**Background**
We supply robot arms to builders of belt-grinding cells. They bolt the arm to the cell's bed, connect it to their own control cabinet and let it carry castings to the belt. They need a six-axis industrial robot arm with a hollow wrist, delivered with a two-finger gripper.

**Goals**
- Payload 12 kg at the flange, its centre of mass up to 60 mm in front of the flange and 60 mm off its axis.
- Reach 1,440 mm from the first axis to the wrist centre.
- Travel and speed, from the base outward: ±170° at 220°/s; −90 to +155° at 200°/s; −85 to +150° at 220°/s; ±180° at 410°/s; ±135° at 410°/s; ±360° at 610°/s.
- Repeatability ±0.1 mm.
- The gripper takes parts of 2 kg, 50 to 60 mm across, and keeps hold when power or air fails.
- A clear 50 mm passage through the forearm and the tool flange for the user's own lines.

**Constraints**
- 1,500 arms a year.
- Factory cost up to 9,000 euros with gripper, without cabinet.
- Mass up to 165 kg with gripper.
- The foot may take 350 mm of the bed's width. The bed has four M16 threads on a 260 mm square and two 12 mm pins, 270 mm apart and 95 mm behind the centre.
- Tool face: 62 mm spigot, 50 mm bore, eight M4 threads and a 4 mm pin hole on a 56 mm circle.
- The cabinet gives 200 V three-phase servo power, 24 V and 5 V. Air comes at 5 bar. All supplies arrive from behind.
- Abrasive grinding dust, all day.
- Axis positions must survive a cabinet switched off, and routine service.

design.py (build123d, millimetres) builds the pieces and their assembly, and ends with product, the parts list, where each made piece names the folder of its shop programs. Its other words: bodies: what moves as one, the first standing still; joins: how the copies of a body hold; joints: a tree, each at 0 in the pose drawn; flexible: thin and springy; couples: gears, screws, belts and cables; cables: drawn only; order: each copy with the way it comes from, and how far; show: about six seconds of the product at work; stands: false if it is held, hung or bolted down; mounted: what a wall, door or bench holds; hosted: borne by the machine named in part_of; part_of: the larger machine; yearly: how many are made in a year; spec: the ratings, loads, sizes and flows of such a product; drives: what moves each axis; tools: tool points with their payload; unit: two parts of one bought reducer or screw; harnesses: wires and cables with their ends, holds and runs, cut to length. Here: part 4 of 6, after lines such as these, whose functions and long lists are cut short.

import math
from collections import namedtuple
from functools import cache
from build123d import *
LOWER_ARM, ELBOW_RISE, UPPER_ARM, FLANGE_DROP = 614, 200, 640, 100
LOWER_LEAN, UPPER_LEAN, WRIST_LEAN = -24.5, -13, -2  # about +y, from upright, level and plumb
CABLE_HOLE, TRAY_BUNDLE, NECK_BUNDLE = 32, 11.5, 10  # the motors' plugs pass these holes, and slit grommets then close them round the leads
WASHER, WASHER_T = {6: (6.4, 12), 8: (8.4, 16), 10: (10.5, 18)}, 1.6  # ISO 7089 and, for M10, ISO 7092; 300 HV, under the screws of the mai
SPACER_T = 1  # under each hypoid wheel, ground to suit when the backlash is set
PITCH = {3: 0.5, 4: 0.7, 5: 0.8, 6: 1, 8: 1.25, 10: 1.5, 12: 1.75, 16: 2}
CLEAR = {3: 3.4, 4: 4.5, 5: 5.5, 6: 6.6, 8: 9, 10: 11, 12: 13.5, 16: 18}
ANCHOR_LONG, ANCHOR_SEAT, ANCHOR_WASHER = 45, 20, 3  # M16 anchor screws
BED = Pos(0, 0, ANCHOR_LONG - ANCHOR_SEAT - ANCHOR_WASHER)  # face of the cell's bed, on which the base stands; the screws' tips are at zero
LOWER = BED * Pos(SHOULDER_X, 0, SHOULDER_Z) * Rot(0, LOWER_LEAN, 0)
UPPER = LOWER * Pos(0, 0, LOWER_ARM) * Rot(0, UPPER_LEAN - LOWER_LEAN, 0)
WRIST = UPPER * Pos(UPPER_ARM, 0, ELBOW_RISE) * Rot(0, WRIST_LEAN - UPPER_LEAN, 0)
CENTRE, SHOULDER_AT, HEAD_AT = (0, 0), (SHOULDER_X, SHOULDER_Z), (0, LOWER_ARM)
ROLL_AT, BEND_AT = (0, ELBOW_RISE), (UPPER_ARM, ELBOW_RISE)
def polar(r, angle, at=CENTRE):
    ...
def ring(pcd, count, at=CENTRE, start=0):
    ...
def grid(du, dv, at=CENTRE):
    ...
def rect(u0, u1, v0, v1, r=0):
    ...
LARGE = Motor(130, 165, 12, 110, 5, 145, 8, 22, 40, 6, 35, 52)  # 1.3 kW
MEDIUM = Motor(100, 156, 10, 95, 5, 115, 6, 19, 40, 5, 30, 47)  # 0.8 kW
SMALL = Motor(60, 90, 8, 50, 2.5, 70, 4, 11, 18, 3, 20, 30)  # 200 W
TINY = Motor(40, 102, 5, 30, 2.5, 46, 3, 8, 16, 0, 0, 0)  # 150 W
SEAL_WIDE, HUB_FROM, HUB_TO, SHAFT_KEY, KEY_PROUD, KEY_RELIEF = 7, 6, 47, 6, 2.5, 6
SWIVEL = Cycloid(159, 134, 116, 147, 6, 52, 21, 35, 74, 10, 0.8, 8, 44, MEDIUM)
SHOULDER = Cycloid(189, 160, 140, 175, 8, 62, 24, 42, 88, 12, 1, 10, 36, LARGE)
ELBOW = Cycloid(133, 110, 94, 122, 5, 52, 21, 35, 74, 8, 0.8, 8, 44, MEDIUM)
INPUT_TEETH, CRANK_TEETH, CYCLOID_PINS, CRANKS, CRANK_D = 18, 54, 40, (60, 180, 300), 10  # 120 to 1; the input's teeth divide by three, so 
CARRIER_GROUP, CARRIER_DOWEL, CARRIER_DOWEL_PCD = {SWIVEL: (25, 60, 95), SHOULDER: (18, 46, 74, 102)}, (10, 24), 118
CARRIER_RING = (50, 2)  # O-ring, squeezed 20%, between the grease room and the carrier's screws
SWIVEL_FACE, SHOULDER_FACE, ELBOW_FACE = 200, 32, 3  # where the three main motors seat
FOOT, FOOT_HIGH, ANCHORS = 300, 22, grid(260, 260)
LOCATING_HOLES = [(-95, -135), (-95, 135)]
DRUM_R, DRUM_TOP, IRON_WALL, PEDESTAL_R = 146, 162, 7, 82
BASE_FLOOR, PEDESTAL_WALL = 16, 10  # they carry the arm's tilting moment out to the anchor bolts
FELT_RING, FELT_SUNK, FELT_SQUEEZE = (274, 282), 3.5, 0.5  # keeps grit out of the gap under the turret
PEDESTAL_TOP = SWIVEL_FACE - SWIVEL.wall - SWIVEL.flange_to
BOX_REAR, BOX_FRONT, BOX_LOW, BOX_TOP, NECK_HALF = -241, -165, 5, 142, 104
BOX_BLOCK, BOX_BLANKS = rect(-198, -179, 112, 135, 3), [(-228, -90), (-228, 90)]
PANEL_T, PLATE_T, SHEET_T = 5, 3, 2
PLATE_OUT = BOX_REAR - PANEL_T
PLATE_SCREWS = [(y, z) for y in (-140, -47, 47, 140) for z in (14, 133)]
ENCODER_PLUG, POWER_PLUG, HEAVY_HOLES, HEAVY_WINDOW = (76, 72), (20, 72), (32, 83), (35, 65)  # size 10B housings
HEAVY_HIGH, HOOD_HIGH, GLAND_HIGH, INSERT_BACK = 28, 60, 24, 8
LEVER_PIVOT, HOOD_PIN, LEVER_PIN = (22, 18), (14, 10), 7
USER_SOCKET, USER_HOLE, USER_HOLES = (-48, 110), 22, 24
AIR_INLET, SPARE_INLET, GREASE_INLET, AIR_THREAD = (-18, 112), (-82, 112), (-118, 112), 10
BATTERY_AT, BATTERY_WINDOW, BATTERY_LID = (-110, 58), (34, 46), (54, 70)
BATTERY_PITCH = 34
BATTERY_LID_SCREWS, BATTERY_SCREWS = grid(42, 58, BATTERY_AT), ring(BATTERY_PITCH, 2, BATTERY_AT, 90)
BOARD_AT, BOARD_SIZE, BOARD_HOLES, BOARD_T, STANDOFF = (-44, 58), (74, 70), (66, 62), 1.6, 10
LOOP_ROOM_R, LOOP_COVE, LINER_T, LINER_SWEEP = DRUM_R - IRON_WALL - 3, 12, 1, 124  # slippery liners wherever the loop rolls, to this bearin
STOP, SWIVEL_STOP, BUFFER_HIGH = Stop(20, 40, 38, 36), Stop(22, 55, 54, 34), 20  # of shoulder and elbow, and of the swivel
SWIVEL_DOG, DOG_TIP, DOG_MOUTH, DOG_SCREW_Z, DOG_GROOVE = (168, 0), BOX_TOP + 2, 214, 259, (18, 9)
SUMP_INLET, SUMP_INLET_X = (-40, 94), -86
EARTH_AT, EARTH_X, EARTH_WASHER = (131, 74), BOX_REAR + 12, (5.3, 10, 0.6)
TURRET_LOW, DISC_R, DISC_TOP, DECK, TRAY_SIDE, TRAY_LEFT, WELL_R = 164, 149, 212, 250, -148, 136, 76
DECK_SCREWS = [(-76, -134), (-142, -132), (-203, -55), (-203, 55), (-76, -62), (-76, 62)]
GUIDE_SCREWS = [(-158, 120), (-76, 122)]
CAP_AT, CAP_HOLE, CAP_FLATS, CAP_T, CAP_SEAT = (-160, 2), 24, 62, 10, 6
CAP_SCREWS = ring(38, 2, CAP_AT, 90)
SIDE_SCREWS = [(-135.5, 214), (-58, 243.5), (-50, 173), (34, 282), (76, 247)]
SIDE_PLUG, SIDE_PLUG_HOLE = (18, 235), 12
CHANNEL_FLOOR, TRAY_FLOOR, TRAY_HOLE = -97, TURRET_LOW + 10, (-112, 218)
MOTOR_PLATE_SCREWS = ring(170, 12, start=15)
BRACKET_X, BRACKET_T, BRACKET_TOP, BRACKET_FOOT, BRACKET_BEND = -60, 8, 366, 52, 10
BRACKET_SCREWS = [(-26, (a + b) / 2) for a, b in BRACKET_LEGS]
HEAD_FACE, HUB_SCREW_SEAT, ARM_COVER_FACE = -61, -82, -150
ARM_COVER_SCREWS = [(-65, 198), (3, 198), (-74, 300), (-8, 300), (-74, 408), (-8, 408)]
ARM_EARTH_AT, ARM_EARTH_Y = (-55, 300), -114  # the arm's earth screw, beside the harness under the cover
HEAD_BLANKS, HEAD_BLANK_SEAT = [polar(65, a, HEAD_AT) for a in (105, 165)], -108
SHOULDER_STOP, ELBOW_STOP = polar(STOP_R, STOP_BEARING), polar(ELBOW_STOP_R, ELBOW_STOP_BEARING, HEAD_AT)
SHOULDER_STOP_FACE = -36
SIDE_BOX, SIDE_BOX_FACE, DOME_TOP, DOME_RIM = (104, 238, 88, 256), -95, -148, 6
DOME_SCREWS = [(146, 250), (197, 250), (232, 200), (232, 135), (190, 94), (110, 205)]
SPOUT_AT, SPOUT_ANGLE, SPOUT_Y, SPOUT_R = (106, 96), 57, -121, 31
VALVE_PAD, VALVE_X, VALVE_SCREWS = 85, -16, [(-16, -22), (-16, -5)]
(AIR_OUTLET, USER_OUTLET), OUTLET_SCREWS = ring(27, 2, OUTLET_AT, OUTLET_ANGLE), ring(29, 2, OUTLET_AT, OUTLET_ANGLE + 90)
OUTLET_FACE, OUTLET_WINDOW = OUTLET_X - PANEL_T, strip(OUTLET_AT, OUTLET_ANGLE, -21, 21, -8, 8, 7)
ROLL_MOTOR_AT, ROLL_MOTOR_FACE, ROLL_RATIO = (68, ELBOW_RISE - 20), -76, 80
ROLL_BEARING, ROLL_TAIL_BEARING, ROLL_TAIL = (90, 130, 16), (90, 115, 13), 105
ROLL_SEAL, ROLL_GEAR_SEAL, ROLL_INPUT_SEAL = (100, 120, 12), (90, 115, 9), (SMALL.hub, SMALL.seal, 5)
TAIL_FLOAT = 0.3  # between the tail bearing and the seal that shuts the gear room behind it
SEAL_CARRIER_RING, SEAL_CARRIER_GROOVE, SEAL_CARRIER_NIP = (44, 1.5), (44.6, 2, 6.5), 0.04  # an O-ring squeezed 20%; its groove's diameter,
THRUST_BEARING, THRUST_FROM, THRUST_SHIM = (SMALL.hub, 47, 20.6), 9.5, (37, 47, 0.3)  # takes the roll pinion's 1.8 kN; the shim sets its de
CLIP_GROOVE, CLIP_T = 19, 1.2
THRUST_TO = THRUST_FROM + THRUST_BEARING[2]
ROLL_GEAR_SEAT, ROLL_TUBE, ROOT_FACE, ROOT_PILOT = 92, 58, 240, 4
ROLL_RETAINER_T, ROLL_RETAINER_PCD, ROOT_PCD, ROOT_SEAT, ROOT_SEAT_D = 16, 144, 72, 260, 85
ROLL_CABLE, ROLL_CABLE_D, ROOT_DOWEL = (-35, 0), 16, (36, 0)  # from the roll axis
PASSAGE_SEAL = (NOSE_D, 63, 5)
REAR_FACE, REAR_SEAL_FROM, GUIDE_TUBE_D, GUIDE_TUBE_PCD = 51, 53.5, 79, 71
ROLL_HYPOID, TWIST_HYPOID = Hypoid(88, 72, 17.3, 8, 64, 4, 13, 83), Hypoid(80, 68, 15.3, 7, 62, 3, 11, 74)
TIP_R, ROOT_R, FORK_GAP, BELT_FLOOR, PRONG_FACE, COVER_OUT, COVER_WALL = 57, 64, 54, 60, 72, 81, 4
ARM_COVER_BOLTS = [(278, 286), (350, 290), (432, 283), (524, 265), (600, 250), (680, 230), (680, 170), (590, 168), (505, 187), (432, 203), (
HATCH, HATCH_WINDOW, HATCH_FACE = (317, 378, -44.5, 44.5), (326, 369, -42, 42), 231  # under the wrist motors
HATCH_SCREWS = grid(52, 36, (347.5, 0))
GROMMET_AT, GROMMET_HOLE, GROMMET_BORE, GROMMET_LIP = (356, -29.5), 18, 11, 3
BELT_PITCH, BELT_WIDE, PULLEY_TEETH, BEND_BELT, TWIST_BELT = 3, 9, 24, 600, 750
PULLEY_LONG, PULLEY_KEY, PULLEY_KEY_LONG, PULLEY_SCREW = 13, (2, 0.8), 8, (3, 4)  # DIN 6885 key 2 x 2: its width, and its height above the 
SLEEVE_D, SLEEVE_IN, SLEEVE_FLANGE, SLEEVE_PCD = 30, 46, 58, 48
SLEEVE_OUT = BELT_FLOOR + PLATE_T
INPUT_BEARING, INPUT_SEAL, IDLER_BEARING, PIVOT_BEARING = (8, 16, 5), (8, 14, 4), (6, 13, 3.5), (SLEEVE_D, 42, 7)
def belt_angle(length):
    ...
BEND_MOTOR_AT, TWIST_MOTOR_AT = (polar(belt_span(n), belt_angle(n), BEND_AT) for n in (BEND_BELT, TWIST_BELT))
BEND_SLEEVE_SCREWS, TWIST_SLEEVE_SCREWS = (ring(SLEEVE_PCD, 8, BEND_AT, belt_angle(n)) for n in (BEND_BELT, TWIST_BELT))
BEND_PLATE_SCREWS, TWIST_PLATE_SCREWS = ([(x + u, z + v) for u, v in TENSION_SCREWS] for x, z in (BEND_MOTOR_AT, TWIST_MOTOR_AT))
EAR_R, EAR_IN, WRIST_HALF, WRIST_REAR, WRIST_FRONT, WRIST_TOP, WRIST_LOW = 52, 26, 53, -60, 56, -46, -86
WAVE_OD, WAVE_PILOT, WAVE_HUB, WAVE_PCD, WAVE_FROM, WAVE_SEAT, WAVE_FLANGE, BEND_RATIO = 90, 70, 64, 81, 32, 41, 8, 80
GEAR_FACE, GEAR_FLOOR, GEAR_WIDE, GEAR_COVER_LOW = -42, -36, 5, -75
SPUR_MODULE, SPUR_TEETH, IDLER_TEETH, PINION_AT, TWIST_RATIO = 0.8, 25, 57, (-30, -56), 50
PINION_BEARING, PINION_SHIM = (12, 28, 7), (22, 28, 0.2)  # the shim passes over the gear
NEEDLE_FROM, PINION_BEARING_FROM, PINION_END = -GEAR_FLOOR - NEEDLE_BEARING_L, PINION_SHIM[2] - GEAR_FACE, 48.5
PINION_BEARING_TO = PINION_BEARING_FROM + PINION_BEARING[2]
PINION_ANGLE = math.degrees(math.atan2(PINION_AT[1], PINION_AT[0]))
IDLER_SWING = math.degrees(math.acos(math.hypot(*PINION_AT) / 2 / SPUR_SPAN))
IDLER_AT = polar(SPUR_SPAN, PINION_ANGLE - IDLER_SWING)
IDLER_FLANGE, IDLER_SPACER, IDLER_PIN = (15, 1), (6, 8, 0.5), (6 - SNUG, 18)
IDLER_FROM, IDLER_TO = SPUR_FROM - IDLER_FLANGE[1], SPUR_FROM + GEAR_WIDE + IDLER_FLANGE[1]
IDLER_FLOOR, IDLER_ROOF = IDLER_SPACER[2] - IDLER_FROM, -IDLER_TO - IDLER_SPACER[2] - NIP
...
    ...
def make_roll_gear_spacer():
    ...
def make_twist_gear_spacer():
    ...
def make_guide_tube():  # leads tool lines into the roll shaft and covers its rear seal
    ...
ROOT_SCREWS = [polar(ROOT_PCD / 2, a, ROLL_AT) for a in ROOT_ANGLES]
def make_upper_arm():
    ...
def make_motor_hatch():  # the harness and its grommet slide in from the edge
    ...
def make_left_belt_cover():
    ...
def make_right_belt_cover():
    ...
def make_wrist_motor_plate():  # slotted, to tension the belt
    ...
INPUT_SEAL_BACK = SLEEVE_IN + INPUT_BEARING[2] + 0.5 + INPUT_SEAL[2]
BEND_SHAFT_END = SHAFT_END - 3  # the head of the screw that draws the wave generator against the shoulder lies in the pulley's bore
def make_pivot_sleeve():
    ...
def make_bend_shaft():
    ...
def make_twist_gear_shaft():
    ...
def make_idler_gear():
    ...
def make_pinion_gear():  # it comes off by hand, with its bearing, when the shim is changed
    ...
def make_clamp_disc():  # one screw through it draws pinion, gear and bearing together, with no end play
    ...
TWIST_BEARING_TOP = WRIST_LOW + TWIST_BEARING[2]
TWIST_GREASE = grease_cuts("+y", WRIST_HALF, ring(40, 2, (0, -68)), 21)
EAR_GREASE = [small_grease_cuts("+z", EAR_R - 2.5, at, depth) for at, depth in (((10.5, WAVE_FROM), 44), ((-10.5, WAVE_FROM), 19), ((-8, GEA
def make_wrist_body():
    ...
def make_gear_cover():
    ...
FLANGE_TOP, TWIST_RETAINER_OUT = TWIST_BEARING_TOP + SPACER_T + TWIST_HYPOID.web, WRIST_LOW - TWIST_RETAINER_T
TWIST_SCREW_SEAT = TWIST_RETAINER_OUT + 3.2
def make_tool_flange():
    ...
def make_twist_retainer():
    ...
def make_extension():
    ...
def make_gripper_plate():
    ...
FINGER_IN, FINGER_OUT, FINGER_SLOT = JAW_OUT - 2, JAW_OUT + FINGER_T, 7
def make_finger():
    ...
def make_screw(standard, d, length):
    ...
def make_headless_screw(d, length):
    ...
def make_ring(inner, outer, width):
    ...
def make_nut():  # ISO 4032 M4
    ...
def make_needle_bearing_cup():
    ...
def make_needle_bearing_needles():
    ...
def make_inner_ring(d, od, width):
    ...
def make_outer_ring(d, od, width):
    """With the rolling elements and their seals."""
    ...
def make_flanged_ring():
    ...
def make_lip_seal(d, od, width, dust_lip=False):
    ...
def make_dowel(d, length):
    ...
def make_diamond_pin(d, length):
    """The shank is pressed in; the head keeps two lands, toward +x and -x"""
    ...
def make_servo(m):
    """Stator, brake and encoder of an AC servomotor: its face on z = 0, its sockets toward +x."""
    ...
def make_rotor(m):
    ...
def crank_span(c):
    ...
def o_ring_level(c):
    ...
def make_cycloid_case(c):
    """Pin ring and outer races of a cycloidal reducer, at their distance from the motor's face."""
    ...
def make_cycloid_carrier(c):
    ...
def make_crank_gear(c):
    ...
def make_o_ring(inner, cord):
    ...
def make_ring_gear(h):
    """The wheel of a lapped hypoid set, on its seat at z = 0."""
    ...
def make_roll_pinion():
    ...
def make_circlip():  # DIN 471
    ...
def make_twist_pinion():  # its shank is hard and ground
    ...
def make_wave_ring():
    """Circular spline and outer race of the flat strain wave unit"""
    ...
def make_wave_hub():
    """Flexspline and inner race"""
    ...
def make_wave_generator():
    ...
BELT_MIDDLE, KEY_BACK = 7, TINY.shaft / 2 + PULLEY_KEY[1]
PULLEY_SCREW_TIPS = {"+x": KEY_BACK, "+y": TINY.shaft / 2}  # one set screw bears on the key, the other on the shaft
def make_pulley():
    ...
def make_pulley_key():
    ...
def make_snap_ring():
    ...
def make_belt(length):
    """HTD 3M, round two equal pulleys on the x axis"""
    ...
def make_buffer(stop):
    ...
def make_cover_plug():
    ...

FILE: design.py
def make_grommet():
    with BuildPart() as part:
        add(Pos(0, 0, -2) * make_ring(GROMMET_BORE, GROMMET_HOLE + 2 * GROMMET_LIP, SHEET_T + 4))
        add(make_ring(GROMMET_HOLE, 2 * GROMMET_HOLE, SHEET_T), mode=Mode.SUBTRACT)
    return part.part


def make_wall_grommet(bundle):
    r, inner = CABLE_HOLE / 2, -IRON_WALL
    with BuildPart() as part:
        add(spun([(bundle / 2, inner - 3, 1.5), (r - 1, inner - 3), (r + 1.5, inner), (r, inner), (r, 0), (r + GROMMET_LIP, 0), (r + GROMMET_LIP, 3, 2), (bundle / 2, 3, 2.5)]))
    return part.part


def make_inlet_cap():
    with BuildPart() as part:
        add(spun([(0, -6), (AIR_THREAD / 2, -6), (AIR_THREAD / 2, 0), (6.5, 0), (6.5, 13, 2), (0, 13)]))
        with BuildSketch():
            RegularPolygon(7, 6, major_radius=False)
        extrude(amount=6)
    return part.part


def make_heavy_socket():
    with BuildPart() as part:
        add([pad(rect(-21.5, 21.5, -46.5, 46.5, 4), "z", 0, 4), pad(rect(-21, 21, -36.5, 36.5, 5), "z", 4, HEAVY_HIGH), block(-17, 17, -32, 32, -INSERT_BACK, 0)])
        add([rod(LEVER_PIN, "x", -25, 25, (way * LEVER_PIVOT[0], LEVER_PIVOT[1])) for way in (-1, 1)])
        add([rod(CLEAR[4], "z", 0, 4, at) for at in grid(*HEAVY_HOLES)], mode=Mode.SUBTRACT)
        add(block(-17, 17, -32, 32, HEAVY_HIGH - 12, HEAVY_HIGH), mode=Mode.SUBTRACT)
    return part.part


def make_heavy_plug():
    end = HOOD_HIGH + GLAND_HIGH
    with BuildPart() as part:
        add(pad([(-36.5, 0), (36.5, 0), (36.5, HOOD_HIGH, 8), (-22, HOOD_HIGH, 10), (-36.5, 40, 14)], "x", -21.5, 21.5))
        fillet([e for e in part.edges() if abs(e.center().X) > 21 and e.center().Z > 1], 4)
        add([block(-17, 17, -32, 32, -12, 0), spun([(0, 50), (13, 50), (13, end, 4), (0, end)])])
        with BuildSketch(Plane.XY.offset(HOOD_HIGH + 8)):
            RegularPolygon(15, 6, major_radius=False)
        extrude(amount=11)
        add([rod(LEVER_PIN, "x", -25, 25, (way * HOOD_PIN[0], HOOD_PIN[1])) for way in (-1, 1)])
    return part.part


def make_locking_lever():
    """Draws the hood's pins toward the pivots on the socket."""
    with BuildPart() as part:
        add(pad([(17, 10, 3), (32, 10, 6), (42, 30, 6), (42, 50, 3), (30, 46, 10), (9, 46, 3), (9, 30, 3), (17, 26, 3)], "x", -24, 24))
        add(pad(rect(-22, 22, -10, 40, 2), "z", 0, 60), mode=Mode.SUBTRACT)
        for y, z in (LEVER_PIVOT, (HOOD_PIN[0], HEAVY_HIGH + HOOD_PIN[1])):
            add(pad(rect(0, y + LEVER_PIN / 2, z - LEVER_PIN / 2, z + LEVER_PIN / 2, LEVER_PIN / 2), "x", -30, 30), mode=Mode.SUBTRACT)
    return part.part


def make_user_socket():
    """Square-flange circular socket under its dust cap."""
    with BuildPart() as part:
        add([pad(rect(-15.5, 15.5, -15.5, 15.5, 3), "z", 0, 3), rod(USER_HOLE - 1, "z", -10, 10), spun([(0, 10), (13, 10), (13, 26, 2), (0, 26)])])
        add([rod(CLEAR[3], "z", 0, 3, at) for at in grid(USER_HOLES, USER_HOLES)], mode=Mode.SUBTRACT)
    return part.part


FITTING_HIGH, HOSE_TAIL = 16, 18


def make_fitting(thread, hose):
    """Straight push-in fitting."""
    with BuildPart() as part:
        add([rod(thread, "z", -0.6 * thread, 0), rod(hose + 4.5, "z", 0, FITTING_HIGH)])
        with BuildSketch():
            RegularPolygon(hose / 2 + 3, 6, major_radius=False)
        extrude(amount=7)
        Hole(hose / 3)
    return part.part


def hose_tail(hose_bore=5):
    r = hose_bore / 2
    return spun([(r - 1, -5), (2.8, -5), (r + 0.3, -7), (r + 0.3, 4 - HOSE_TAIL), (r + 0.7, 4 - HOSE_TAIL), (r - 0.1, -HOSE_TAIL), (r - 1, -HOSE_TAIL)])


def make_bulkhead_fitting():
    """Push-in outside, a barbed tail inside."""
    with BuildPart() as part:
        add([make_fitting(AIR_THREAD, 8), hose_tail(4)])
    return part.part


def make_grease_nipple():
    with BuildPart() as part:
        add([hose_tail(), spun([(0, -6), (AIR_THREAD / 2, -6), (AIR_THREAD / 2, 8), (2.4, 10), (2.4, 12), (3.25, 13), (2.2, FITTING_HIGH), (0, FITTING_HIGH)])])
        with BuildSketch():
            RegularPolygon(7, 6, major_radius=False)
        extrude(amount=7)
        Hole(1)
    return part.part


ELBOW_FITTING = (11, 18)  # height of the outlet's axis, and its length


def make_gripper_fitting():
    """Swivelling push-in elbow."""
    high, long = ELBOW_FITTING
    with BuildPart() as part:
        add([rod(5, "z", -3, 0), rod(8, "z", 0, high), spun([(0, -5), (5.2, -5, 3), (5.2, long), (0, long)], "x", (0, high))])
        with BuildSketch():
            RegularPolygon(4.5, 6, major_radius=False)
        extrude(amount=4)
        add([rod(2.5, "z", -3, high), rod(4, "x", -2, long, (0, high))], mode=Mode.SUBTRACT)
    return part.part


def make_standoff():
    with BuildPart() as part:
        with BuildSketch():
            RegularPolygon(2.75, 6, major_radius=False)
        extrude(amount=STANDOFF)
        add(rod(3, "z", -5, 0))
        add(rod(3, "z", STANDOFF - 7, STANDOFF), mode=Mode.SUBTRACT)
    return part.part


BATTERY_LONG = 34


def make_battery():  # the screws end in the holder's 7 mm floor, under the cells
    with BuildPart() as part:
        add(pad(rect(-15, 15, -21.5, 21.5, 4), "z", 0, BATTERY_LONG, edge=2))
        add([rod(3, "z", 0, 6, at) for at in ring(BATTERY_PITCH, 2, start=90)], mode=Mode.SUBTRACT)
    return part.part


VALVE_WIDE, VALVE_HIGH, VALVE_END, VALVE_PORTS = 27, 18, 78, (6, 22)
VALVE_MIDDLE = VALVE_PAD + VALVE_HIGH / 2
VALVE_INLET, VALVE_OUTLETS = [(14, VALVE_MIDDLE)], [(y, VALVE_MIDDLE) for y in VALVE_PORTS]
VALVE_REAR, VALVE_FRONT = VALVE_X - VALVE_WIDE / 2, VALVE_X + VALVE_WIDE / 2


def make_valve():
    with BuildPart() as part:
        add(pad(rect(VALVE_REAR, VALVE_FRONT, VALVE_PAD, VALVE_PAD + VALVE_HIGH, 1), "y", -29, 36))
        add(pad(rect(VALVE_REAR + 2, VALVE_FRONT - 2, VALVE_PAD + 0.5, VALVE_PAD + VALVE_HIGH - 0.5, 3), "y", 36, VALVE_END, edge=2))  # both solenoids
        add([rod(CLEAR[4], "z", 0, 120, at) for at in VALVE_SCREWS], mode=Mode.SUBTRACT)
        add([rod(AIR_THREAD, "x", VALVE_REAR, VALVE_REAR + 8, at) for at in VALVE_INLET] + [rod(5, "x", VALVE_FRONT - 5, VALVE_FRONT, at) for at in VALVE_OUTLETS], mode=Mode.SUBTRACT)
    return part.part


def jaw_guide(gap=0):
    return [(-5 - gap, RAIL_LOW - 1), (5 + gap, RAIL_LOW - 1), (5 + gap, RAIL_LOW + 4 - gap), (9 + gap, RAIL_LOW + 4 - gap), (9 + gap, RAIL_LOW + 9 + gap),
            (-9 - gap, RAIL_LOW + 9 + gap), (-9 - gap, RAIL_LOW + 4 - gap), (-5 - gap, RAIL_LOW + 4 - gap)]


def make_gripper_body():
    x, y = GRIPPER_X / 2, GRIPPER_Y / 2
    with BuildPart() as part:
        add([pad(rect(-x, x, -y, y, 2), "z", GRIPPER_TOP, RAIL_TOP), block(-17, 17, -RAIL_LONG / 2, RAIL_LONG / 2, RAIL_LOW, RAIL_TOP)])
        add([block(-2, 2, way * (y - 3), way * y, RAIL_TOP + 1, GRIPPER_TOP - 22) for way in (-1, 1)], mode=Mode.SUBTRACT)  # sensor grooves
        add([pad(jaw_guide(0.05), "y", way * (JAW_OUT - JAW_T - JAW_STROKE), way * (JAW_OUT + 12)) for way in (-1, 1)], mode=Mode.SUBTRACT)
        add([rod(5, "z", GRIPPER_TOP - 10, GRIPPER_TOP, at) for at in GRIPPER_SCREWS] + [rod(5, "y", -y, 5 - y, at) for at in GRIPPER_PORTS], mode=Mode.SUBTRACT)
        add([rod(TOOL_DOWEL[0], "z", GRIPPER_TOP - 5, GRIPPER_TOP, at) for at in GRIPPER_PINS], mode=Mode.SUBTRACT)
    return part.part


def make_gripper_jaw():
    with BuildPart() as part:
        add([pad(jaw_guide(), "y", JAW_OUT - JAW_T, JAW_OUT + 12), block(-JAW_WIDE / 2, JAW_WIDE / 2, JAW_OUT - JAW_T, JAW_OUT, -324, RAIL_LOW - 0.5)])
        add([rod(6, "y", 0, JAW_OUT, at) for at in FINGER_SCREWS], mode=Mode.SUBTRACT)
    return part.part


# ================================================================ places
SWIVEL_DRIVE, SHOULDER_DRIVE, ELBOW_DRIVE = BED * seat("-z", SWIVEL_FACE), BED * seat("-y", SHOULDER_FACE, SHOULDER_AT), UPPER * seat("-y", ELBOW_FACE)
SHOULDER_CASE, ELBOW_CASE = LOWER * seat("-y", SHOULDER_FACE), LOWER * seat("-y", ELBOW_FACE, HEAD_AT)
SWIVEL_MOTOR, SHOULDER_MOTOR, ELBOW_MOTOR = SWIVEL_DRIVE * Rot(0, 0, -90), SHOULDER_DRIVE * Rot(0, 0, 180), ELBOW_DRIVE * Rot(0, 0, 90)
ROLL, ROLL_MOTOR = UPPER * seat("+x", 0, ROLL_AT), UPPER * seat("+y", ROLL_MOTOR_FACE, ROLL_MOTOR_AT, 270)
BEND_MOTOR, TWIST_MOTOR = UPPER * seat("+y", BELT_FLOOR, BEND_MOTOR_AT, 180), UPPER * seat("-y", -BELT_FLOOR, TWIST_MOTOR_AT)
BEND_ROTOR, TWIST_ROTOR = UPPER * seat("+y", BELT_FLOOR, BEND_MOTOR_AT, belt_angle(BEND_BELT)), UPPER * seat("-y", -BELT_FLOOR, TWIST_MOTOR_AT, belt_angle(TWIST_BELT))
LEFT_PIVOT, RIGHT_PIVOT = UPPER * seat("+y", 0, BEND_AT, belt_angle(BEND_BELT)), UPPER * seat("-y", 0, BEND_AT, belt_angle(TWIST_BELT))
PULLEYS = [BEND_ROTOR * Pos(0, 0, PLATE_T), LEFT_PIVOT * Pos(0, 0, SLEEVE_OUT), TWIST_ROTOR * Pos(0, 0, PLATE_T), RIGHT_PIVOT * Pos(0, 0, SLEEVE_OUT)]
IDLER_TURN = meshed(belt_angle(TWIST_BELT) + WRIST_LEAN - UPPER_LEAN, SPUR_TEETH, IDLER_TEETH, PINION_ANGLE - IDLER_SWING)
IDLER, PINION = WRIST * seat("-y", 0, IDLER_AT, IDLER_TURN), WRIST * seat("-y", 0, PINION_AT, meshed(IDLER_TURN, IDLER_TEETH, SPUR_TEETH, PINION_ANGLE + IDLER_SWING))
INPUT_BEARINGS = [pivot * Pos(0, 0, z) for pivot in (LEFT_PIVOT, RIGHT_PIVOT) for z in (SLEEVE_IN, SLEEVE_OUT - INPUT_BEARING[2])]
PINION_SEAT, NEEDLE_SEAT = PINION * Pos(0, 0, PINION_BEARING_FROM), PINION * Pos(0, 0, NEEDLE_FROM)
IDLER_SEATS = [IDLER * Pos(0, 0, IDLER_FROM), IDLER * seat("-z", IDLER_TO)]
JAWS = [WRIST, WRIST * Rot(0, 0, 180)]
SEAL_SEAT = Pos(0, 0, HUB_FROM + 1)
BULKHEADS, GREASE_NIPPLE = [BED * seat("-x", PLATE_OUT, AIR_INLET), UPPER * seat("-x", OUTLET_FACE, AIR_OUTLET)], BED * seat("-x", PLATE_OUT, GREASE_INLET)
TRAY_GROMMET, NECK_GROMMET = BED * seat("+y", TRAY_LEFT, TRAY_HOLE), UPPER * seat("-x", NECK_GROMMET_X, ELBOW_CABLE_HOLE)
CHECK_VALVE, SUMP_FITTING = UPPER * seat("-x", VALVE_REAR, VALVE_INLET[0]), BED * seat("-x", SUMP_INLET_X, SUMP_INLET)
TOOL_FITTINGS = [UPPER * seat("+x", VALVE_FRONT, at) for at in VALVE_OUTLETS]
GRIPPER_FITTINGS = [WRIST * seat("-y", -GRIPPER_Y / 2, at, 235) for at in GRIPPER_PORTS]
PLUGGED = [(BED, SWIVEL_MOTOR_PLATE_CUTS[-1]), *((LOWER, port) for port in GREASE_PORTS), (BED, VENT_CUTS[0]), (UPPER, ROLL_GREASE[0]), (WRIST, TWIST_GREASE[0]),
           (BED, SHOULDER_VENT[0]), (UPPER, ELBOW_VENT[0])]
SMALL_PLUGGED = [(UPPER, ROLL_BEARING_GREASE[0]), *((WRIST, port[0]) for port in EAR_GREASE)]
GREASE_PLUGS, SMALL_PLUGS = ([frame * seat(port.side, port.level - 0.3 * sign(port.side), at) for frame, port in ports for at in port.at] for ports in (PLUGGED, SMALL_PLUGGED))
BUFFERS = [LOWER * seat("+y", SHOULDER_STOP_FACE, SHOULDER_STOP), LOWER * seat("+y", HEAD_FACE, ELBOW_STOP)]
DOWELS = [ROLL * Pos(*ROOT_DOWEL, ROLL_NOSE - 8), WRIST * seat("-y", GEAR_FACE + 10, GEAR_COVER_DOWEL)]
TOOL_DOWELS = [WRIST * Pos(*TOOL_PIN, -FLANGE_DROP - 5), WRIST * Pos(*EXTENSION_PIN, EXTENSION_END - 4), *(WRIST * Pos(*at, GRIPPER_TOP - 5) for at in GRIPPER_PINS)]


def cranks(drive, c):
    return [drive * Pos(*polar(crank_span(c), a), c.wall + c.long) * Rot(0, 0, meshed(0, INPUT_TEETH, CRANK_TEETH, CRANKS[0])) for a in CRANKS]


Screws = namedtuple("Screws", "d length body frame side level points standard washer", defaults=["ISO4762", 0])


def drive_screws(axis, c, link, drive, lengths):
    return {f"{axis} carrier screw": Screws(c.hub_screw, lengths[0], link, drive, "-z", carrier_seat(c), carrier_ring(c), washer=carrier_washer(c)),
            f"{axis} motor screw": Screws(c.motor.screw, lengths[1], link, drive, "-z", -c.motor.flange, motor_ring(c.motor)),
            f"{axis} gear screw": Screws(c.motor.tip_screw, 80, f"{axis.lower()} rotor", drive, "+z", input_teeth(c)[1], [CENTRE])}


# Cap screws are class 12.9, and all screws go in with threadlocker but the earth screws, which have toothed washers.
# Covers lie on liquid gasket; the lower arm's lies dry on bare metal, which earths it
SCREWS = {
    "Anchor bolt": Screws(16, ANCHOR_LONG, "base", BED, "+z", ANCHOR_SEAT + ANCHOR_WASHER, ANCHORS),
    "Connector plate screw": Screws(5, 12, "base", BED, "-x", PLATE_OUT, PLATE_SCREWS),
    "Earth screw": Screws(5, 8, "base", BED, "-x", EARTH_X - EARTH_WASHER[2], [EARTH_AT]),
    "Box blanking screw": Screws(5, 6, "base", BED, "+z", BOX_TOP - 0.5, BOX_BLANKS, "ISO7380"),
    "Heavy socket screw": Screws(4, 8, "base", BED, "-x", PLATE_OUT - 4, grid(*HEAVY_HOLES, POWER_PLUG) + grid(*HEAVY_HOLES, ENCODER_PLUG)),
    "User socket screw": Screws(3, 6, "base", BED, "-x", PLATE_OUT - 3, grid(USER_HOLES, USER_HOLES, USER_SOCKET)),
    "Battery lid screw": Screws(4, 6, "base", BED, "-x", PLATE_OUT - SHEET_T, BATTERY_LID_SCREWS, "ISO7380"),
    "Battery screw": Screws(3, 6, "base", BED, "-x", PLATE_OUT - SHEET_T, BATTERY_SCREWS, "ISO7380"),
    "Board screw": Screws(3, 6, "base", BED, "+x", BOX_REAR + STANDOFF + BOARD_T, grid(*BOARD_HOLES, BOARD_AT)),
    "Swivel case screw": Screws(SWIVEL.screw, 25, "base", SWIVEL_DRIVE, "-z", SWIVEL.wall + SWIVEL.flange_from, case_ring(SWIVEL)),
    "Motor plate screw": Screws(6, 25, "turret", BED, "-z", SWIVEL_MOTOR_PLATE.start, MOTOR_PLATE_SCREWS, washer=WASHER_T),
    **drive_screws("Swivel", SWIVEL, "turret", SWIVEL_DRIVE, (40, 20)),
    "Deck screw": Screws(5, 10, "turret", BED, "+z", DECK + SHEET_T, DECK_SCREWS, "ISO7380"),
    "Deck cap screw": Screws(4, 12, "turret", BED, "+z", DECK + SHEET_T + CAP_SEAT, CAP_SCREWS),
    "Cable guide screw": Screws(5, 16, "turret", BED, "+z", DECK + SHEET_T + GUIDE_FOOT, GUIDE_SCREWS),
    "Channel cover screw": Screws(4, 8, "turret", BED, "-y", TRAY_SIDE - SHEET_T, SIDE_SCREWS, "ISO7380"),
    "Bracket screw": Screws(10, 20, "turret", BED, "+z", DECK + BRACKET_T, BRACKET_SCREWS),
    **drive_screws("Shoulder", SHOULDER, "turret", SHOULDER_DRIVE, (35, 25)),
    "Shoulder case screw": Screws(SHOULDER.screw, 50, "lower arm", LOWER, "-y", HUB_SCREW_SEAT, case_ring(SHOULDER), washer=WASHER_T),
    "Arm blanking screw": Screws(5, 6, "lower arm", LOWER, "-y", HEAD_BLANK_SEAT, HEAD_BLANKS, "ISO7380"),
    "Arm earth screw": Screws(5, 8, "lower arm", LOWER, "-y", ARM_EARTH_Y - EARTH_WASHER[2], [ARM_EARTH_AT]),
    "Arm cover screw": Screws(4, 10, "lower arm", LOWER, "-y", ARM_COVER_FACE - SHEET_T, ARM_COVER_SCREWS, "ISO7380"),
    "Elbow case screw": Screws(ELBOW.screw, 25, "lower arm", ELBOW_CASE, "-z", ELBOW.wall + ELBOW.flange_from, case_ring(ELBOW)),
    **drive_screws("Elbow", ELBOW, "elbow housing", ELBOW_DRIVE, (40, 20)),
    "Elbow cover screw": Screws(4, 12, "elbow housing", UPPER, "-y", SIDE_BOX_FACE - 4, DOME_SCREWS),
    "Tie post screw": Screws(4, 10, "elbow housing", UPPER, "-y", SIDE_BOX_FACE - PLATE_T, TIE_POST_SCREWS),
    "Outlet plate screw": Screws(4, 12, "elbow housing", UPPER, "-x", OUTLET_FACE, OUTLET_SCREWS),
    "Guide tube screw": Screws(3, 10, "elbow housing", ROLL, "-z", GUIDE_TUBE.start, ring(GUIDE_TUBE_PCD, 4, start=45), "ISO7380"),
    "Valve screw": Screws(4, 25, "elbow housing", UPPER, "+z", VALVE_PAD + VALVE_HIGH, VALVE_SCREWS),
    "Roll retainer screw": Screws(5, 20, "elbow housing", ROLL, "+z", ROLL_RETAINER_OUT - 6, ring(ROLL_RETAINER_PCD, 8, start=22.5)),

    "Roll motor screw": Screws(SMALL.screw, 16, "elbow housing", ROLL_MOTOR, "-z", -SMALL.flange, motor_ring(SMALL)),
    "Roll gear screw": Screws(ROLL_HYPOID.screw, 16, "upper arm", ROLL, "-z", ROLL_GEAR_SEAT - ROLL_HYPOID.web, ring(ROLL_HYPOID.pcd, 8)),
    "Root screw": Screws(6, 30, "upper arm", UPPER, "+x", ROOT_SEAT, ROOT_SCREWS, washer=WASHER_T),
    "Hatch screw": Screws(3, 8, "upper arm", UPPER, "-z", HATCH_FACE - SHEET_T, HATCH_SCREWS, "ISO7380"),
    "Wave generator screw": Screws(3, 40, "bend input", LEFT_PIVOT, "+z", BEND_SHAFT_END, [CENTRE]),
    "Twist pinion screw": Screws(3, 10, "twist pinion", PINION, "+z", PINION_BEARING_TO + SHEET_T, [CENTRE], "ISO10642"),
    "Bend motor screw": Screws(TINY.screw, 8, "upper arm", BEND_MOTOR, "-z", -TINY.flange, motor_ring(TINY)),
    "Twist motor screw": Screws(TINY.screw, 8, "upper arm", TWIST_MOTOR, "-z", -TINY.flange, motor_ring(TINY)),
    "Bend plate screw": Screws(5, 12, "upper arm", UPPER, "+y", SLEEVE_OUT, BEND_PLATE_SCREWS),
    "Twist plate screw": Screws(5, 12, "upper arm", UPPER, "-y", -SLEEVE_OUT, TWIST_PLATE_SCREWS),
    "Bend sleeve screw": Screws(4, 16, "upper arm", UPPER, "+y", SLEEVE_OUT, BEND_SLEEVE_SCREWS),
    "Twist sleeve screw": Screws(4, 8, "upper arm", UPPER, "-y", -SLEEVE_OUT, TWIST_SLEEVE_SCREWS),
    "Left cover screw": Screws(4, 12, "upper arm", UPPER, "+y", PRONG_FACE + 4, ARM_COVER_BOLTS),
    "Right cover screw": Screws(4, 12, "upper arm", UPPER, "-y", -PRONG_FACE - 4, ARM_COVER_BOLTS),
    "Bend reducer screw": Screws(3, 16, "wrist", WRIST, "+y", WAVE_SEAT + WAVE_FLANGE, ring(WAVE_PCD, 12)),
    "Gear cover screw": Screws(4, 12, "wrist", WRIST, "-y", GEAR_FACE - 4, GEAR_COVER_SCREWS),
    "Twist retainer screw": Screws(3, 8, "wrist", WRIST, "-z", TWIST_SCREW_SEAT, ring(TWIST_RETAINER_PCD, 8, start=22.5)),
    "Twist gear screw": Screws(TWIST_HYPOID.screw, 12, "flange", WRIST, "+z", FLANGE_TOP, ring(TWIST_HYPOID.pcd, 8)),
    "Tool screw": Screws(4, 16, "flange", WRIST, "-z", -FLANGE_DROP - ADAPTER_T, ADAPTER_SCREWS),
    "Extension screw": Screws(5, 16, "flange", WRIST, "-z", GRIPPER_TOP + 6, EXTENSION_SCREWS),
    "Gripper screw": Screws(5, 20, "flange", WRIST, "+z", GRIPPER_TOP + GRIPPER_PLATE_T, GRIPPER_SCREWS),
    "Left finger screw": Screws(6, 20, "left jaw", JAWS[0], "+y", FINGER_OUT - 7, FINGER_SCREWS),
    "Right finger screw": Screws(6, 20, "right jaw", JAWS[1], "+y", FINGER_OUT - 7, FINGER_SCREWS)}
WASHERS = {name.replace("screw", "washer"): s for name, s in SCREWS.items() if s.washer}


def screws(name):
    s = SCREWS[name]
    return [s.frame * seat(s.side, s.level, at) * Pos(0, 0, s.washer) * make_screw(s.standard, s.d, s.length) for at in s.points]


def washers(name):
    s = WASHERS[name]
    return placed([s.frame * seat(s.side, s.level, at) for at in s.points], make_ring(*WASHER[s.d], s.washer))


def placed(places, piece):
    return [place * piece for place in places]


if __name__ == "__main__":
    assembly = Compound(children=[
        BED * make_base(),  # Base-1
        *placed([BED * Pos(*at, ANCHOR_SEAT) for at in ANCHORS], make_ring(17, 30, ANCHOR_WASHER)),  # Anchor washer
        *placed([BED * Pos(*at, -15) for at in LOCATING_HOLES], make_dowel(12, 40)),  # Locating pin
        BED * Pos(0, 0, DRUM_TOP - FELT_SUNK) * make_ring(*FELT_RING, FELT_SUNK + TURRET_LOW - DRUM_TOP + FELT_SQUEEZE),  # Felt ring-1
        BED * make_liner(LOOP_ROOM_R - LINER_T, LOOP_ROOM_R, BASE_FLOOR + LOOP_COVE, DRUM_TOP - 4),  # Drum liner-1
        BED * make_liner(PEDESTAL_R, PEDESTAL_R + LINER_T, BASE_FLOOR + LOOP_COVE, PEDESTAL_TOP - 3),  # Pedestal liner-1
        BED * Pos(0, 0, BASE_FLOOR) * make_floor_liner(),  # Floor liner-1
        BED * seat("-y", -FOOT / 2) * make_rating_plate(),  # Rating plate-1
        *placed([BED * seat("-x", EARTH_X, EARTH_AT), LOWER * seat("-y", ARM_EARTH_Y, ARM_EARTH_AT)], make_ring(*EARTH_WASHER)),  # Earth washer
        BED * seat("+x", PLATE_OUT) * make_connector_plate(),  # Connector plate-1
        *placed([BED * seat("-x", PLATE_OUT, at) for at in (POWER_PLUG, ENCODER_PLUG)], make_heavy_socket()),  # Heavy socket
        *placed([BED * seat("-x", PLATE_OUT - HEAVY_HIGH, at) for at in (POWER_PLUG, ENCODER_PLUG)], make_heavy_plug()),  # Heavy plug
        *placed([BED * seat("-x", PLATE_OUT, at, turn) for at in (POWER_PLUG, ENCODER_PLUG) for turn in (0, 180)], make_locking_lever()),  # Locking lever
        BED * seat("-x", PLATE_OUT, USER_SOCKET) * make_user_socket(),  # User socket-1
        BED * seat("+x", PLATE_OUT - SHEET_T) * make_battery_lid(),  # Battery lid-1
        BED * seat("+x", PLATE_OUT, BATTERY_AT) * make_battery(),  # Battery-1
        *placed([BED * seat("+x", BOX_REAR, at) for at in grid(*BOARD_HOLES, BOARD_AT)], make_standoff()),  # Standoff
        BED * seat("+x", BOX_REAR + STANDOFF, BOARD_AT) * make_encoder_board(),  # Encoder board-1
        *placed(BULKHEADS, make_bulkhead_fitting()),  # Bulkhead fitting
        SUMP_FITTING * make_fitting(AIR_THREAD, 8),  # Hose fitting-1
        BED * seat("-x", PLATE_OUT, SPARE_INLET) * make_inlet_cap(),  # Inlet cap-1
        GREASE_NIPPLE * make_grease_nipple(),  # Grease nipple-1
        *placed(BUFFERS, make_buffer(STOP)),  # Stop buffer
        *placed(BUFFERS, make_stop_pin()),  # Stop pin
        BED * Pos(*SWIVEL_DOG, DOG_TIP) * make_buffer(SWIVEL_STOP),  # Swivel buffer-1
        BED * Pos(*SWIVEL_DOG) * make_swivel_stop_pin(),  # Swivel stop pin-1
        BED * seat("+x", SWIVEL_DOG[0] + DOG_GROOVE[0] / 2 + 16, DOG_SCREW.at[0]) * make_headless_screw(8, 16),  # Stop set screw-1
        *placed(GREASE_PLUGS, make_headless_screw(10, 8)),  # Grease plug
        *placed(SMALL_PLUGS, make_headless_screw(6, 5)),  # Small grease plug
        *placed(DOWELS, make_dowel(6, 16)),  # Dowel
        *placed([SHOULDER_DRIVE * Pos(*at, SHOULDER.wall - CARRIER_DOWEL[1] / 2) for at in carrier_dowels()], make_diamond_pin(*CARRIER_DOWEL)),  # Carrier dowel
        *placed([drive * Pos(0, 0, c.wall + 1) for c, drive in ((SWIVEL, SWIVEL_DRIVE), (SHOULDER, SHOULDER_DRIVE), (ELBOW, ELBOW_DRIVE))], make_o_ring(*CARRIER_RING)),  # Carrier O-ring
        *placed([ROLL * Pos(0, 0, REAR_SEAL_FROM), WRIST * seat("-z", WRIST_TOP)], make_lip_seal(*PASSAGE_SEAL, dust_lip=True)),  # Passage seal

        SWIVEL_DRIVE * make_cycloid_case(SWIVEL),  # Swivel reducer case-1
        SWIVEL_DRIVE * make_cycloid_carrier(SWIVEL),  # Swivel reducer carrier-1
        *placed(cranks(SWIVEL_DRIVE, SWIVEL), make_crank_gear(SWIVEL)),  # Swivel crank gear
        SWIVEL_DRIVE * Pos(0, 0, o_ring_level(SWIVEL)) * make_o_ring(SWIVEL.body - 4, 2),  # Swivel O-ring-1
        SWIVEL_DRIVE * SEAL_SEAT * make_lip_seal(MEDIUM.hub, MEDIUM.seal, SEAL_WIDE),  # Swivel input seal-1
        SWIVEL_MOTOR * make_servo(MEDIUM),  # Swivel motor-1
        SWIVEL_DRIVE * make_rotor(MEDIUM),  # Swivel rotor-1
        *placed([SWIVEL_DRIVE, ELBOW_DRIVE], make_input_gear()),  # Input gear
        BED * make_swivel_motor_plate(),  # Swivel motor plate-1
        BED * make_turret(),  # Turret-1
        BED * Pos(0, 0, DECK) * make_deck_cover(),  # Deck cover-1
        BED * Pos(0, 0, DECK + SHEET_T) * make_deck_cap(),  # Deck cap-1
        *placed([BED * seat("-z", DECK, at) for at in CAP_SCREWS], make_nut()),  # Deck cap nut
        BED * Pos(0, 0, DECK + SHEET_T) * make_cable_guide(),  # Cable guide-1
        BED * seat("-y", TRAY_SIDE) * make_channel_cover(),  # Channel cover-1
        BED * seat("-y", TRAY_SIDE, SIDE_PLUG) * make_cover_plug(),  # Cover plug-1
        TRAY_GROMMET * make_wall_grommet(TRAY_BUNDLE),  # Tray grommet-1
        BED * make_shipping_bracket(),  # Shipping bracket-1

        SHOULDER_CASE * make_cycloid_case(SHOULDER),  # Shoulder reducer case-1
        SHOULDER_DRIVE * make_cycloid_carrier(SHOULDER),  # Shoulder reducer carrier-1
        *placed(cranks(SHOULDER_DRIVE, SHOULDER), make_crank_gear(SHOULDER)),  # Shoulder crank gear
        SHOULDER_CASE * Pos(0, 0, o_ring_level(SHOULDER)) * make_o_ring(SHOULDER.body - 4, 2),  # Shoulder O-ring-1
        SHOULDER_DRIVE * SEAL_SEAT * make_lip_seal(LARGE.hub, LARGE.seal, SEAL_WIDE),  # Shoulder input seal-1
        SHOULDER_MOTOR * make_servo(LARGE),  # Shoulder motor-1
        SHOULDER_DRIVE * make_rotor(LARGE),  # Shoulder rotor-1
        SHOULDER_DRIVE * make_shoulder_input_gear(),  # Shoulder input gear-1
        LOWER * make_lower_arm(),  # Lower arm-1
        LOWER * make_lower_arm_cover(),  # Lower arm cover-1

        ELBOW_CASE * make_cycloid_case(ELBOW),  # Elbow reducer case-1
        ELBOW_DRIVE * make_cycloid_carrier(ELBOW),  # Elbow reducer carrier-1
        *placed(cranks(ELBOW_DRIVE, ELBOW), make_crank_gear(ELBOW)),  # Elbow crank gear
        ELBOW_CASE * Pos(0, 0, o_ring_level(ELBOW)) * make_o_ring(ELBOW.body - 4, 2),  # Elbow O-ring-1
        ELBOW_DRIVE * SEAL_SEAT * make_lip_seal(MEDIUM.hub, MEDIUM.seal, SEAL_WIDE),  # Elbow input seal-1
        ELBOW_MOTOR * make_servo(MEDIUM),  # Elbow motor-1
        ELBOW_DRIVE * make_rotor(MEDIUM),  # Elbow rotor-1
        UPPER * make_elbow_housing(),  # Elbow housing-1
        UPPER * make_elbow_cover(),  # Elbow cover-1
        UPPER * seat("-y", SIDE_BOX_FACE, polar(TIE_POST_OFF, SPOUT_ANGLE - 90, ELBOW_TIE), SPOUT_ANGLE - 90) * make_tie_post(),  # Tie post-1
        UPPER * seat("+x", OUTLET_FACE) * make_outlet_plate(),  # Outlet plate-1
        UPPER * seat("-x", OUTLET_FACE, USER_OUTLET) * make_fitting(AIR_THREAD, 9),  # User outlet-1
        NECK_GROMMET * make_wall_grommet(NECK_BUNDLE),  # Neck grommet-1
        UPPER * make_valve(),  # Valve-1
        CHECK_VALVE * make_fitting(AIR_THREAD, 8),  # Check valve-1

        ROLL_MOTOR * make_servo(SMALL),  # Roll motor-1
        ROLL_MOTOR * make_rotor(SMALL),  # Roll rotor-1
        ROLL_MOTOR * make_roll_pinion(),  # Roll pinion-1
        ROLL_MOTOR * make_seal_carrier(),  # Seal carrier-1
        ROLL_MOTOR * Pos(0, 0, SEAL_CARRIER_GROOVE[2]) * make_o_ring(*SEAL_CARRIER_RING),  # Seal carrier O-ring-1
        ROLL_MOTOR * Pos(0, 0, 3) * make_lip_seal(*ROLL_INPUT_SEAL),  # Roll input seal-1
        ROLL_MOTOR * Pos(0, 0, THRUST_FROM - CLIP_T) * make_circlip(),  # Circlip-1
        ROLL_MOTOR * Pos(0, 0, THRUST_TO) * make_ring(*THRUST_SHIM),  # Roll pinion shim-1
        ROLL_MOTOR * Pos(0, 0, THRUST_FROM) * make_inner_ring(*THRUST_BEARING),  # Roll pinion bearing inner ring-1
        ROLL_MOTOR * Pos(0, 0, THRUST_FROM) * make_outer_ring(*THRUST_BEARING),  # Roll pinion bearing outer ring-1
        UPPER * seat("-x", ROLL_GEAR_SEAT, ROLL_AT) * make_ring_gear(ROLL_HYPOID),  # Roll ring gear-1
        ROLL * Pos(0, 0, ROLL_GEAR_SEAT) * make_roll_gear_spacer(),  # Roll gear spacer-1
        ROLL * make_roll_shaft(),  # Roll shaft-1
        ROLL * make_guide_tube(),  # Guide tube-1
        ROLL * seat("-z", ROLL_TAIL - TAIL_FLOAT) * make_lip_seal(*ROLL_GEAR_SEAL),  # Roll gear seal-1
        ROLL * Pos(0, 0, ROLL_TAIL) * make_inner_ring(*ROLL_TAIL_BEARING),  # Tail bearing inner ring-1
        ROLL * Pos(0, 0, ROLL_TAIL) * make_outer_ring(*ROLL_TAIL_BEARING),  # Tail bearing outer ring-1
        ROLL * Pos(0, 0, ROLL_BEARING_REAR) * make_inner_ring(*ROLL_BEARING),  # Roll bearing inner ring-1
        ROLL * Pos(0, 0, ROLL_BEARING_REAR) * make_outer_ring(*ROLL_BEARING),  # Roll bearing outer ring-1
        ROLL * make_roll_collar(),  # Roll collar-1
        ROLL * make_roll_retainer(),  # Roll retainer-1
        ROLL * seat("-z", ROLL_RETAINER_OUT - 0.5) * make_lip_seal(*ROLL_SEAL, dust_lip=True),  # Roll seal-1
        UPPER * make_upper_arm(),  # Upper arm-1
        UPPER * make_left_belt_cover(),  # Left belt cover-1
        UPPER * make_right_belt_cover(),  # Right belt cover-1
        UPPER * Pos(0, 0, HATCH_FACE - SHEET_T) * make_motor_hatch(),  # Motor hatch-1
        UPPER * Pos(*GROMMET_AT, HATCH_FACE - SHEET_T) * make_grommet(),  # Grommet-1

        BEND_MOTOR * make_servo(TINY),  # Bend motor-1
        BEND_ROTOR * make_rotor(TINY),  # Bend rotor-1
        TWIST_MOTOR * make_servo(TINY),  # Twist motor-1
        TWIST_ROTOR * make_rotor(TINY),  # Twist rotor-1
        *placed([BEND_MOTOR, TWIST_MOTOR], make_wrist_motor_plate()),  # Wrist motor plate
        *placed(PULLEYS, make_pulley()),  # Pulley
        *placed([place * seat(side, tip + PULLEY_SCREW[1], (0, BELT_MIDDLE)) for place in PULLEYS for side, tip in PULLEY_SCREW_TIPS.items()], make_headless_screw(*PULLEY_SCREW)),  # Pulley set screw
        *placed([LEFT_PIVOT, RIGHT_PIVOT], make_pulley_key()),  # Pulley key
        *placed([pivot * Pos(0, 0, SLEEVE_OUT) for pivot in (LEFT_PIVOT, RIGHT_PIVOT)], make_snap_ring()),  # Snap ring
        PULLEYS[1] * Pos(0, 0, BELT_MIDDLE - BELT_WIDE / 2) * make_belt(BEND_BELT),  # Bend belt-1
        PULLEYS[3] * Pos(0, 0, BELT_MIDDLE - BELT_WIDE / 2) * make_belt(TWIST_BELT),  # Twist belt-1
        *placed([LEFT_PIVOT, RIGHT_PIVOT], make_pivot_sleeve()),  # Pivot sleeve
        *placed([pivot * seat("-z", INPUT_SEAL_BACK) for pivot in (LEFT_PIVOT, RIGHT_PIVOT)], make_lip_seal(*INPUT_SEAL)),  # Wrist input seal
        *placed(INPUT_BEARINGS, make_inner_ring(*INPUT_BEARING)),  # Input bearing inner ring
        *placed(INPUT_BEARINGS, make_outer_ring(*INPUT_BEARING)),  # Input bearing outer ring
        LEFT_PIVOT * make_bend_shaft(),  # Bend shaft-1
        LEFT_PIVOT * make_wave_generator(),  # Wave generator-1
        LEFT_PIVOT * make_wave_hub(),  # Flexspline-1
        WRIST * seat("+y", 0) * make_wave_ring(),  # Circular spline-1
        RIGHT_PIVOT * make_twist_gear_shaft(),  # Twist gear shaft-1
        RIGHT_PIVOT * Pos(0, 0, SLEEVE_IN) * make_inner_ring(*PIVOT_BEARING),  # Pivot bearing inner ring-1
        RIGHT_PIVOT * Pos(0, 0, SLEEVE_IN) * make_outer_ring(*PIVOT_BEARING),  # Pivot bearing outer ring-1

        WRIST * make_wrist_body(),  # Wrist body-1
        WRIST * make_gear_cover(),  # Gear cover-1
        IDLER * make_idler_gear(),  # Idler gear-1
        PINION * make_pinion_gear(),  # Pinion gear-1
        PINION * make_twist_pinion(),  # Twist pinion-1
        NEEDLE_SEAT * make_needle_bearing_cup(),  # Needle bearing cup-1
        NEEDLE_SEAT * make_needle_bearing_needles(),  # Needle bearing needles-1
        PINION_SEAT * make_inner_ring(*PINION_BEARING),  # Twist pinion bearing inner ring-1
        PINION_SEAT * make_outer_ring(*PINION_BEARING),  # Twist pinion bearing outer ring-1
        *placed([PINION * Pos(0, 0, z) for z in (-GEAR_FACE, PINION_BEARING_TO)], make_ring(*PINION_SHIM)),  # Twist pinion shim
        PINION * Pos(0, 0, PINION_BEARING_TO) * make_clamp_disc(),  # Clamp disc-1
        *placed(IDLER_SEATS, make_inner_ring(*IDLER_BEARING)),  # Idler bearing inner ring
        *placed(IDLER_SEATS, make_flanged_ring()),  # Idler bearing outer ring
        *placed([place * seat("-z", 0) for place in IDLER_SEATS], make_ring(*IDLER_SPACER)),  # Idler spacer
        WRIST * seat("-y", IDLER_FLOOR + 5, IDLER_AT) * make_dowel(*IDLER_PIN),  # Idler pin-1
        WRIST * Pos(0, 0, TWIST_BEARING_TOP) * make_twist_gear_spacer(),  # Twist gear spacer-1
        WRIST * Pos(0, 0, TWIST_BEARING_TOP + SPACER_T) * make_ring_gear(TWIST_HYPOID),  # Twist ring gear-1
        WRIST * Pos(0, 0, WRIST_LOW) * make_inner_ring(*TWIST_BEARING),  # Twist bearing inner ring-1
        WRIST * Pos(0, 0, WRIST_LOW) * make_outer_ring(*TWIST_BEARING),  # Twist bearing outer ring-1
        WRIST * make_tool_flange(),  # Tool flange-1
        WRIST * make_twist_retainer(),  # Twist retainer-1
        WRIST * Pos(0, 0, TWIST_SEAL_SEAT - TWIST_SEAL[2]) * make_lip_seal(*TWIST_SEAL, dust_lip=True),  # Twist seal-1

        WRIST * make_extension(),  # Extension-1
        WRIST * make_gripper_plate(),  # Gripper plate-1
        *placed(TOOL_DOWELS, make_dowel(*TOOL_DOWEL)),  # Tool dowel
        WRIST * make_gripper_body(),  # Gripper body-1
        *placed(JAWS, make_gripper_jaw()),  # Gripper jaw
        *placed(JAWS, make_finger()),  # Finger
        *placed(TOOL_FITTINGS, make_fitting(5, 6)),  # Tool fitting
        *placed(GRIPPER_FITTINGS, make_gripper_fitting()),  # Gripper fitting

        *screws("Anchor bolt"),  # Anchor bolt
        *screws("Connector plate screw"),  # Connector plate screw
        *screws("Earth screw"),  # Earth screw
        *screws("Heavy socket screw"),  # Heavy socket screw
        *screws("User socket screw"),  # User socket screw
        *screws("Battery lid screw"),  # Battery lid screw
        *screws("Battery screw"),  # Battery screw
        *screws("Board screw"),  # Board screw
        *screws("Swivel case screw"),  # Swivel case screw
        *screws("Motor plate screw"),  # Motor plate screw
        *screws("Swivel carrier screw"),  # Swivel carrier screw
        *screws("Swivel motor screw"),  # Swivel motor screw
        *screws("Swivel gear screw"),  # Swivel gear screw
        *screws("Deck screw"),  # Deck screw
        *screws("Cable guide screw"),  # Cable guide screw
        *screws("Channel cover screw"),  # Channel cover screw
        *screws("Bracket screw"),  # Bracket screw
        *screws("Shoulder carrier screw"),  # Shoulder carrier screw
        *screws("Shoulder motor screw"),  # Shoulder motor screw
        *screws("Shoulder gear screw"),  # Shoulder gear screw
        *screws("Shoulder case screw"),  # Shoulder case screw
        *screws("Arm cover screw"),  # Arm cover screw
        *screws("Elbow case screw"),  # Elbow case screw
        *screws("Elbow carrier screw"),  # Elbow carrier screw
        *screws("Elbow motor screw"),  # Elbow motor screw
        *screws("Elbow gear screw"),  # Elbow gear screw
        *screws("Elbow cover screw"),  # Elbow cover screw
        *screws("Tie post screw"),  # Tie post screw
        *screws("Valve screw"),  # Valve screw
        *screws("Roll retainer screw"),  # Roll retainer screw
        *screws("Roll motor screw"),  # Roll motor screw

        *screws("Roll gear screw"),  # Roll gear screw
        *screws("Root screw"),  # Root screw
        *screws("Bend motor screw"),  # Bend motor screw
        *screws("Twist motor screw"),  # Twist motor screw
        *screws("Bend plate screw"),  # Bend plate screw
        *screws("Twist plate screw"),  # Twist plate screw
        *screws("Bend sleeve screw"),  # Bend sleeve screw
        *screws("Twist sleeve screw"),  # Twist sleeve screw
        *screws("Left cover screw"),  # Left cover screw
        *screws("Right cover screw"),  # Right cover screw
        *screws("Bend reducer screw"),  # Bend reducer screw
        *screws("Gear cover screw"),  # Gear cover screw
        *screws("Twist retainer screw"),  # Twist retainer screw
        *screws("Twist gear screw"),  # Twist gear screw
        *screws("Tool screw"),  # Tool screw
        *screws("Extension screw"),  # Extension screw
        *screws("Gripper screw"),  # Gripper screw
        *screws("Left finger screw"),  # Left finger screw
        *screws("Right finger screw"),  # Right finger screw
        *screws("Box blanking screw"),  # Box blanking screw
        *screws("Arm blanking screw"),  # Arm blanking screw
        *screws("Arm earth screw"),  # Arm earth screw
        *screws("Outlet plate screw"),  # Outlet plate screw
        *screws("Guide tube screw"),  # Guide tube screw
        *screws("Deck cap screw"),  # Deck cap screw
        *screws("Hatch screw"),  # Hatch screw
        *screws("Wave generator screw"),  # Wave generator screw
        *screws("Twist pinion screw"),  # Twist pinion screw
        *washers("Motor plate washer"),  # Motor plate washer
        *washers("Swivel carrier washer"),  # Swivel carrier washer
        *washers("Shoulder case washer"),  # Shoulder case washer
        *washers("Elbow carrier washer"),  # Elbow carrier washer
        *washers("Root washer"),  # Root washer
    ])


# ================================================================ product
def point(frame, x, y, z):
    return [round(v, 3) for v in (frame * Pos(x, y, z)).position]


def way(frame, side):
    """A frame's side, or any direction in it, as seen in the product."""
    ahead = spot(side, sign(side)) if isinstance(side, str) else Vector(*side).normalized()
    return [round(v, 6) for v in (frame * Pos(ahead)).position - frame.position]


def copies(name, *numbers):
    return [f"{name}-{n}" for n in numbers or range(1, len((SCREWS | WASHERS)[name].points) + 1)]


def threads(d, side, level, points, depth, pitch=0, male=False):
    return [{"male": male, "d": d, "pitch": pitch or PITCH[d], "from": spot(side, level, at), "to": spot(side, level - sign(side) * depth, at)} for at in points]
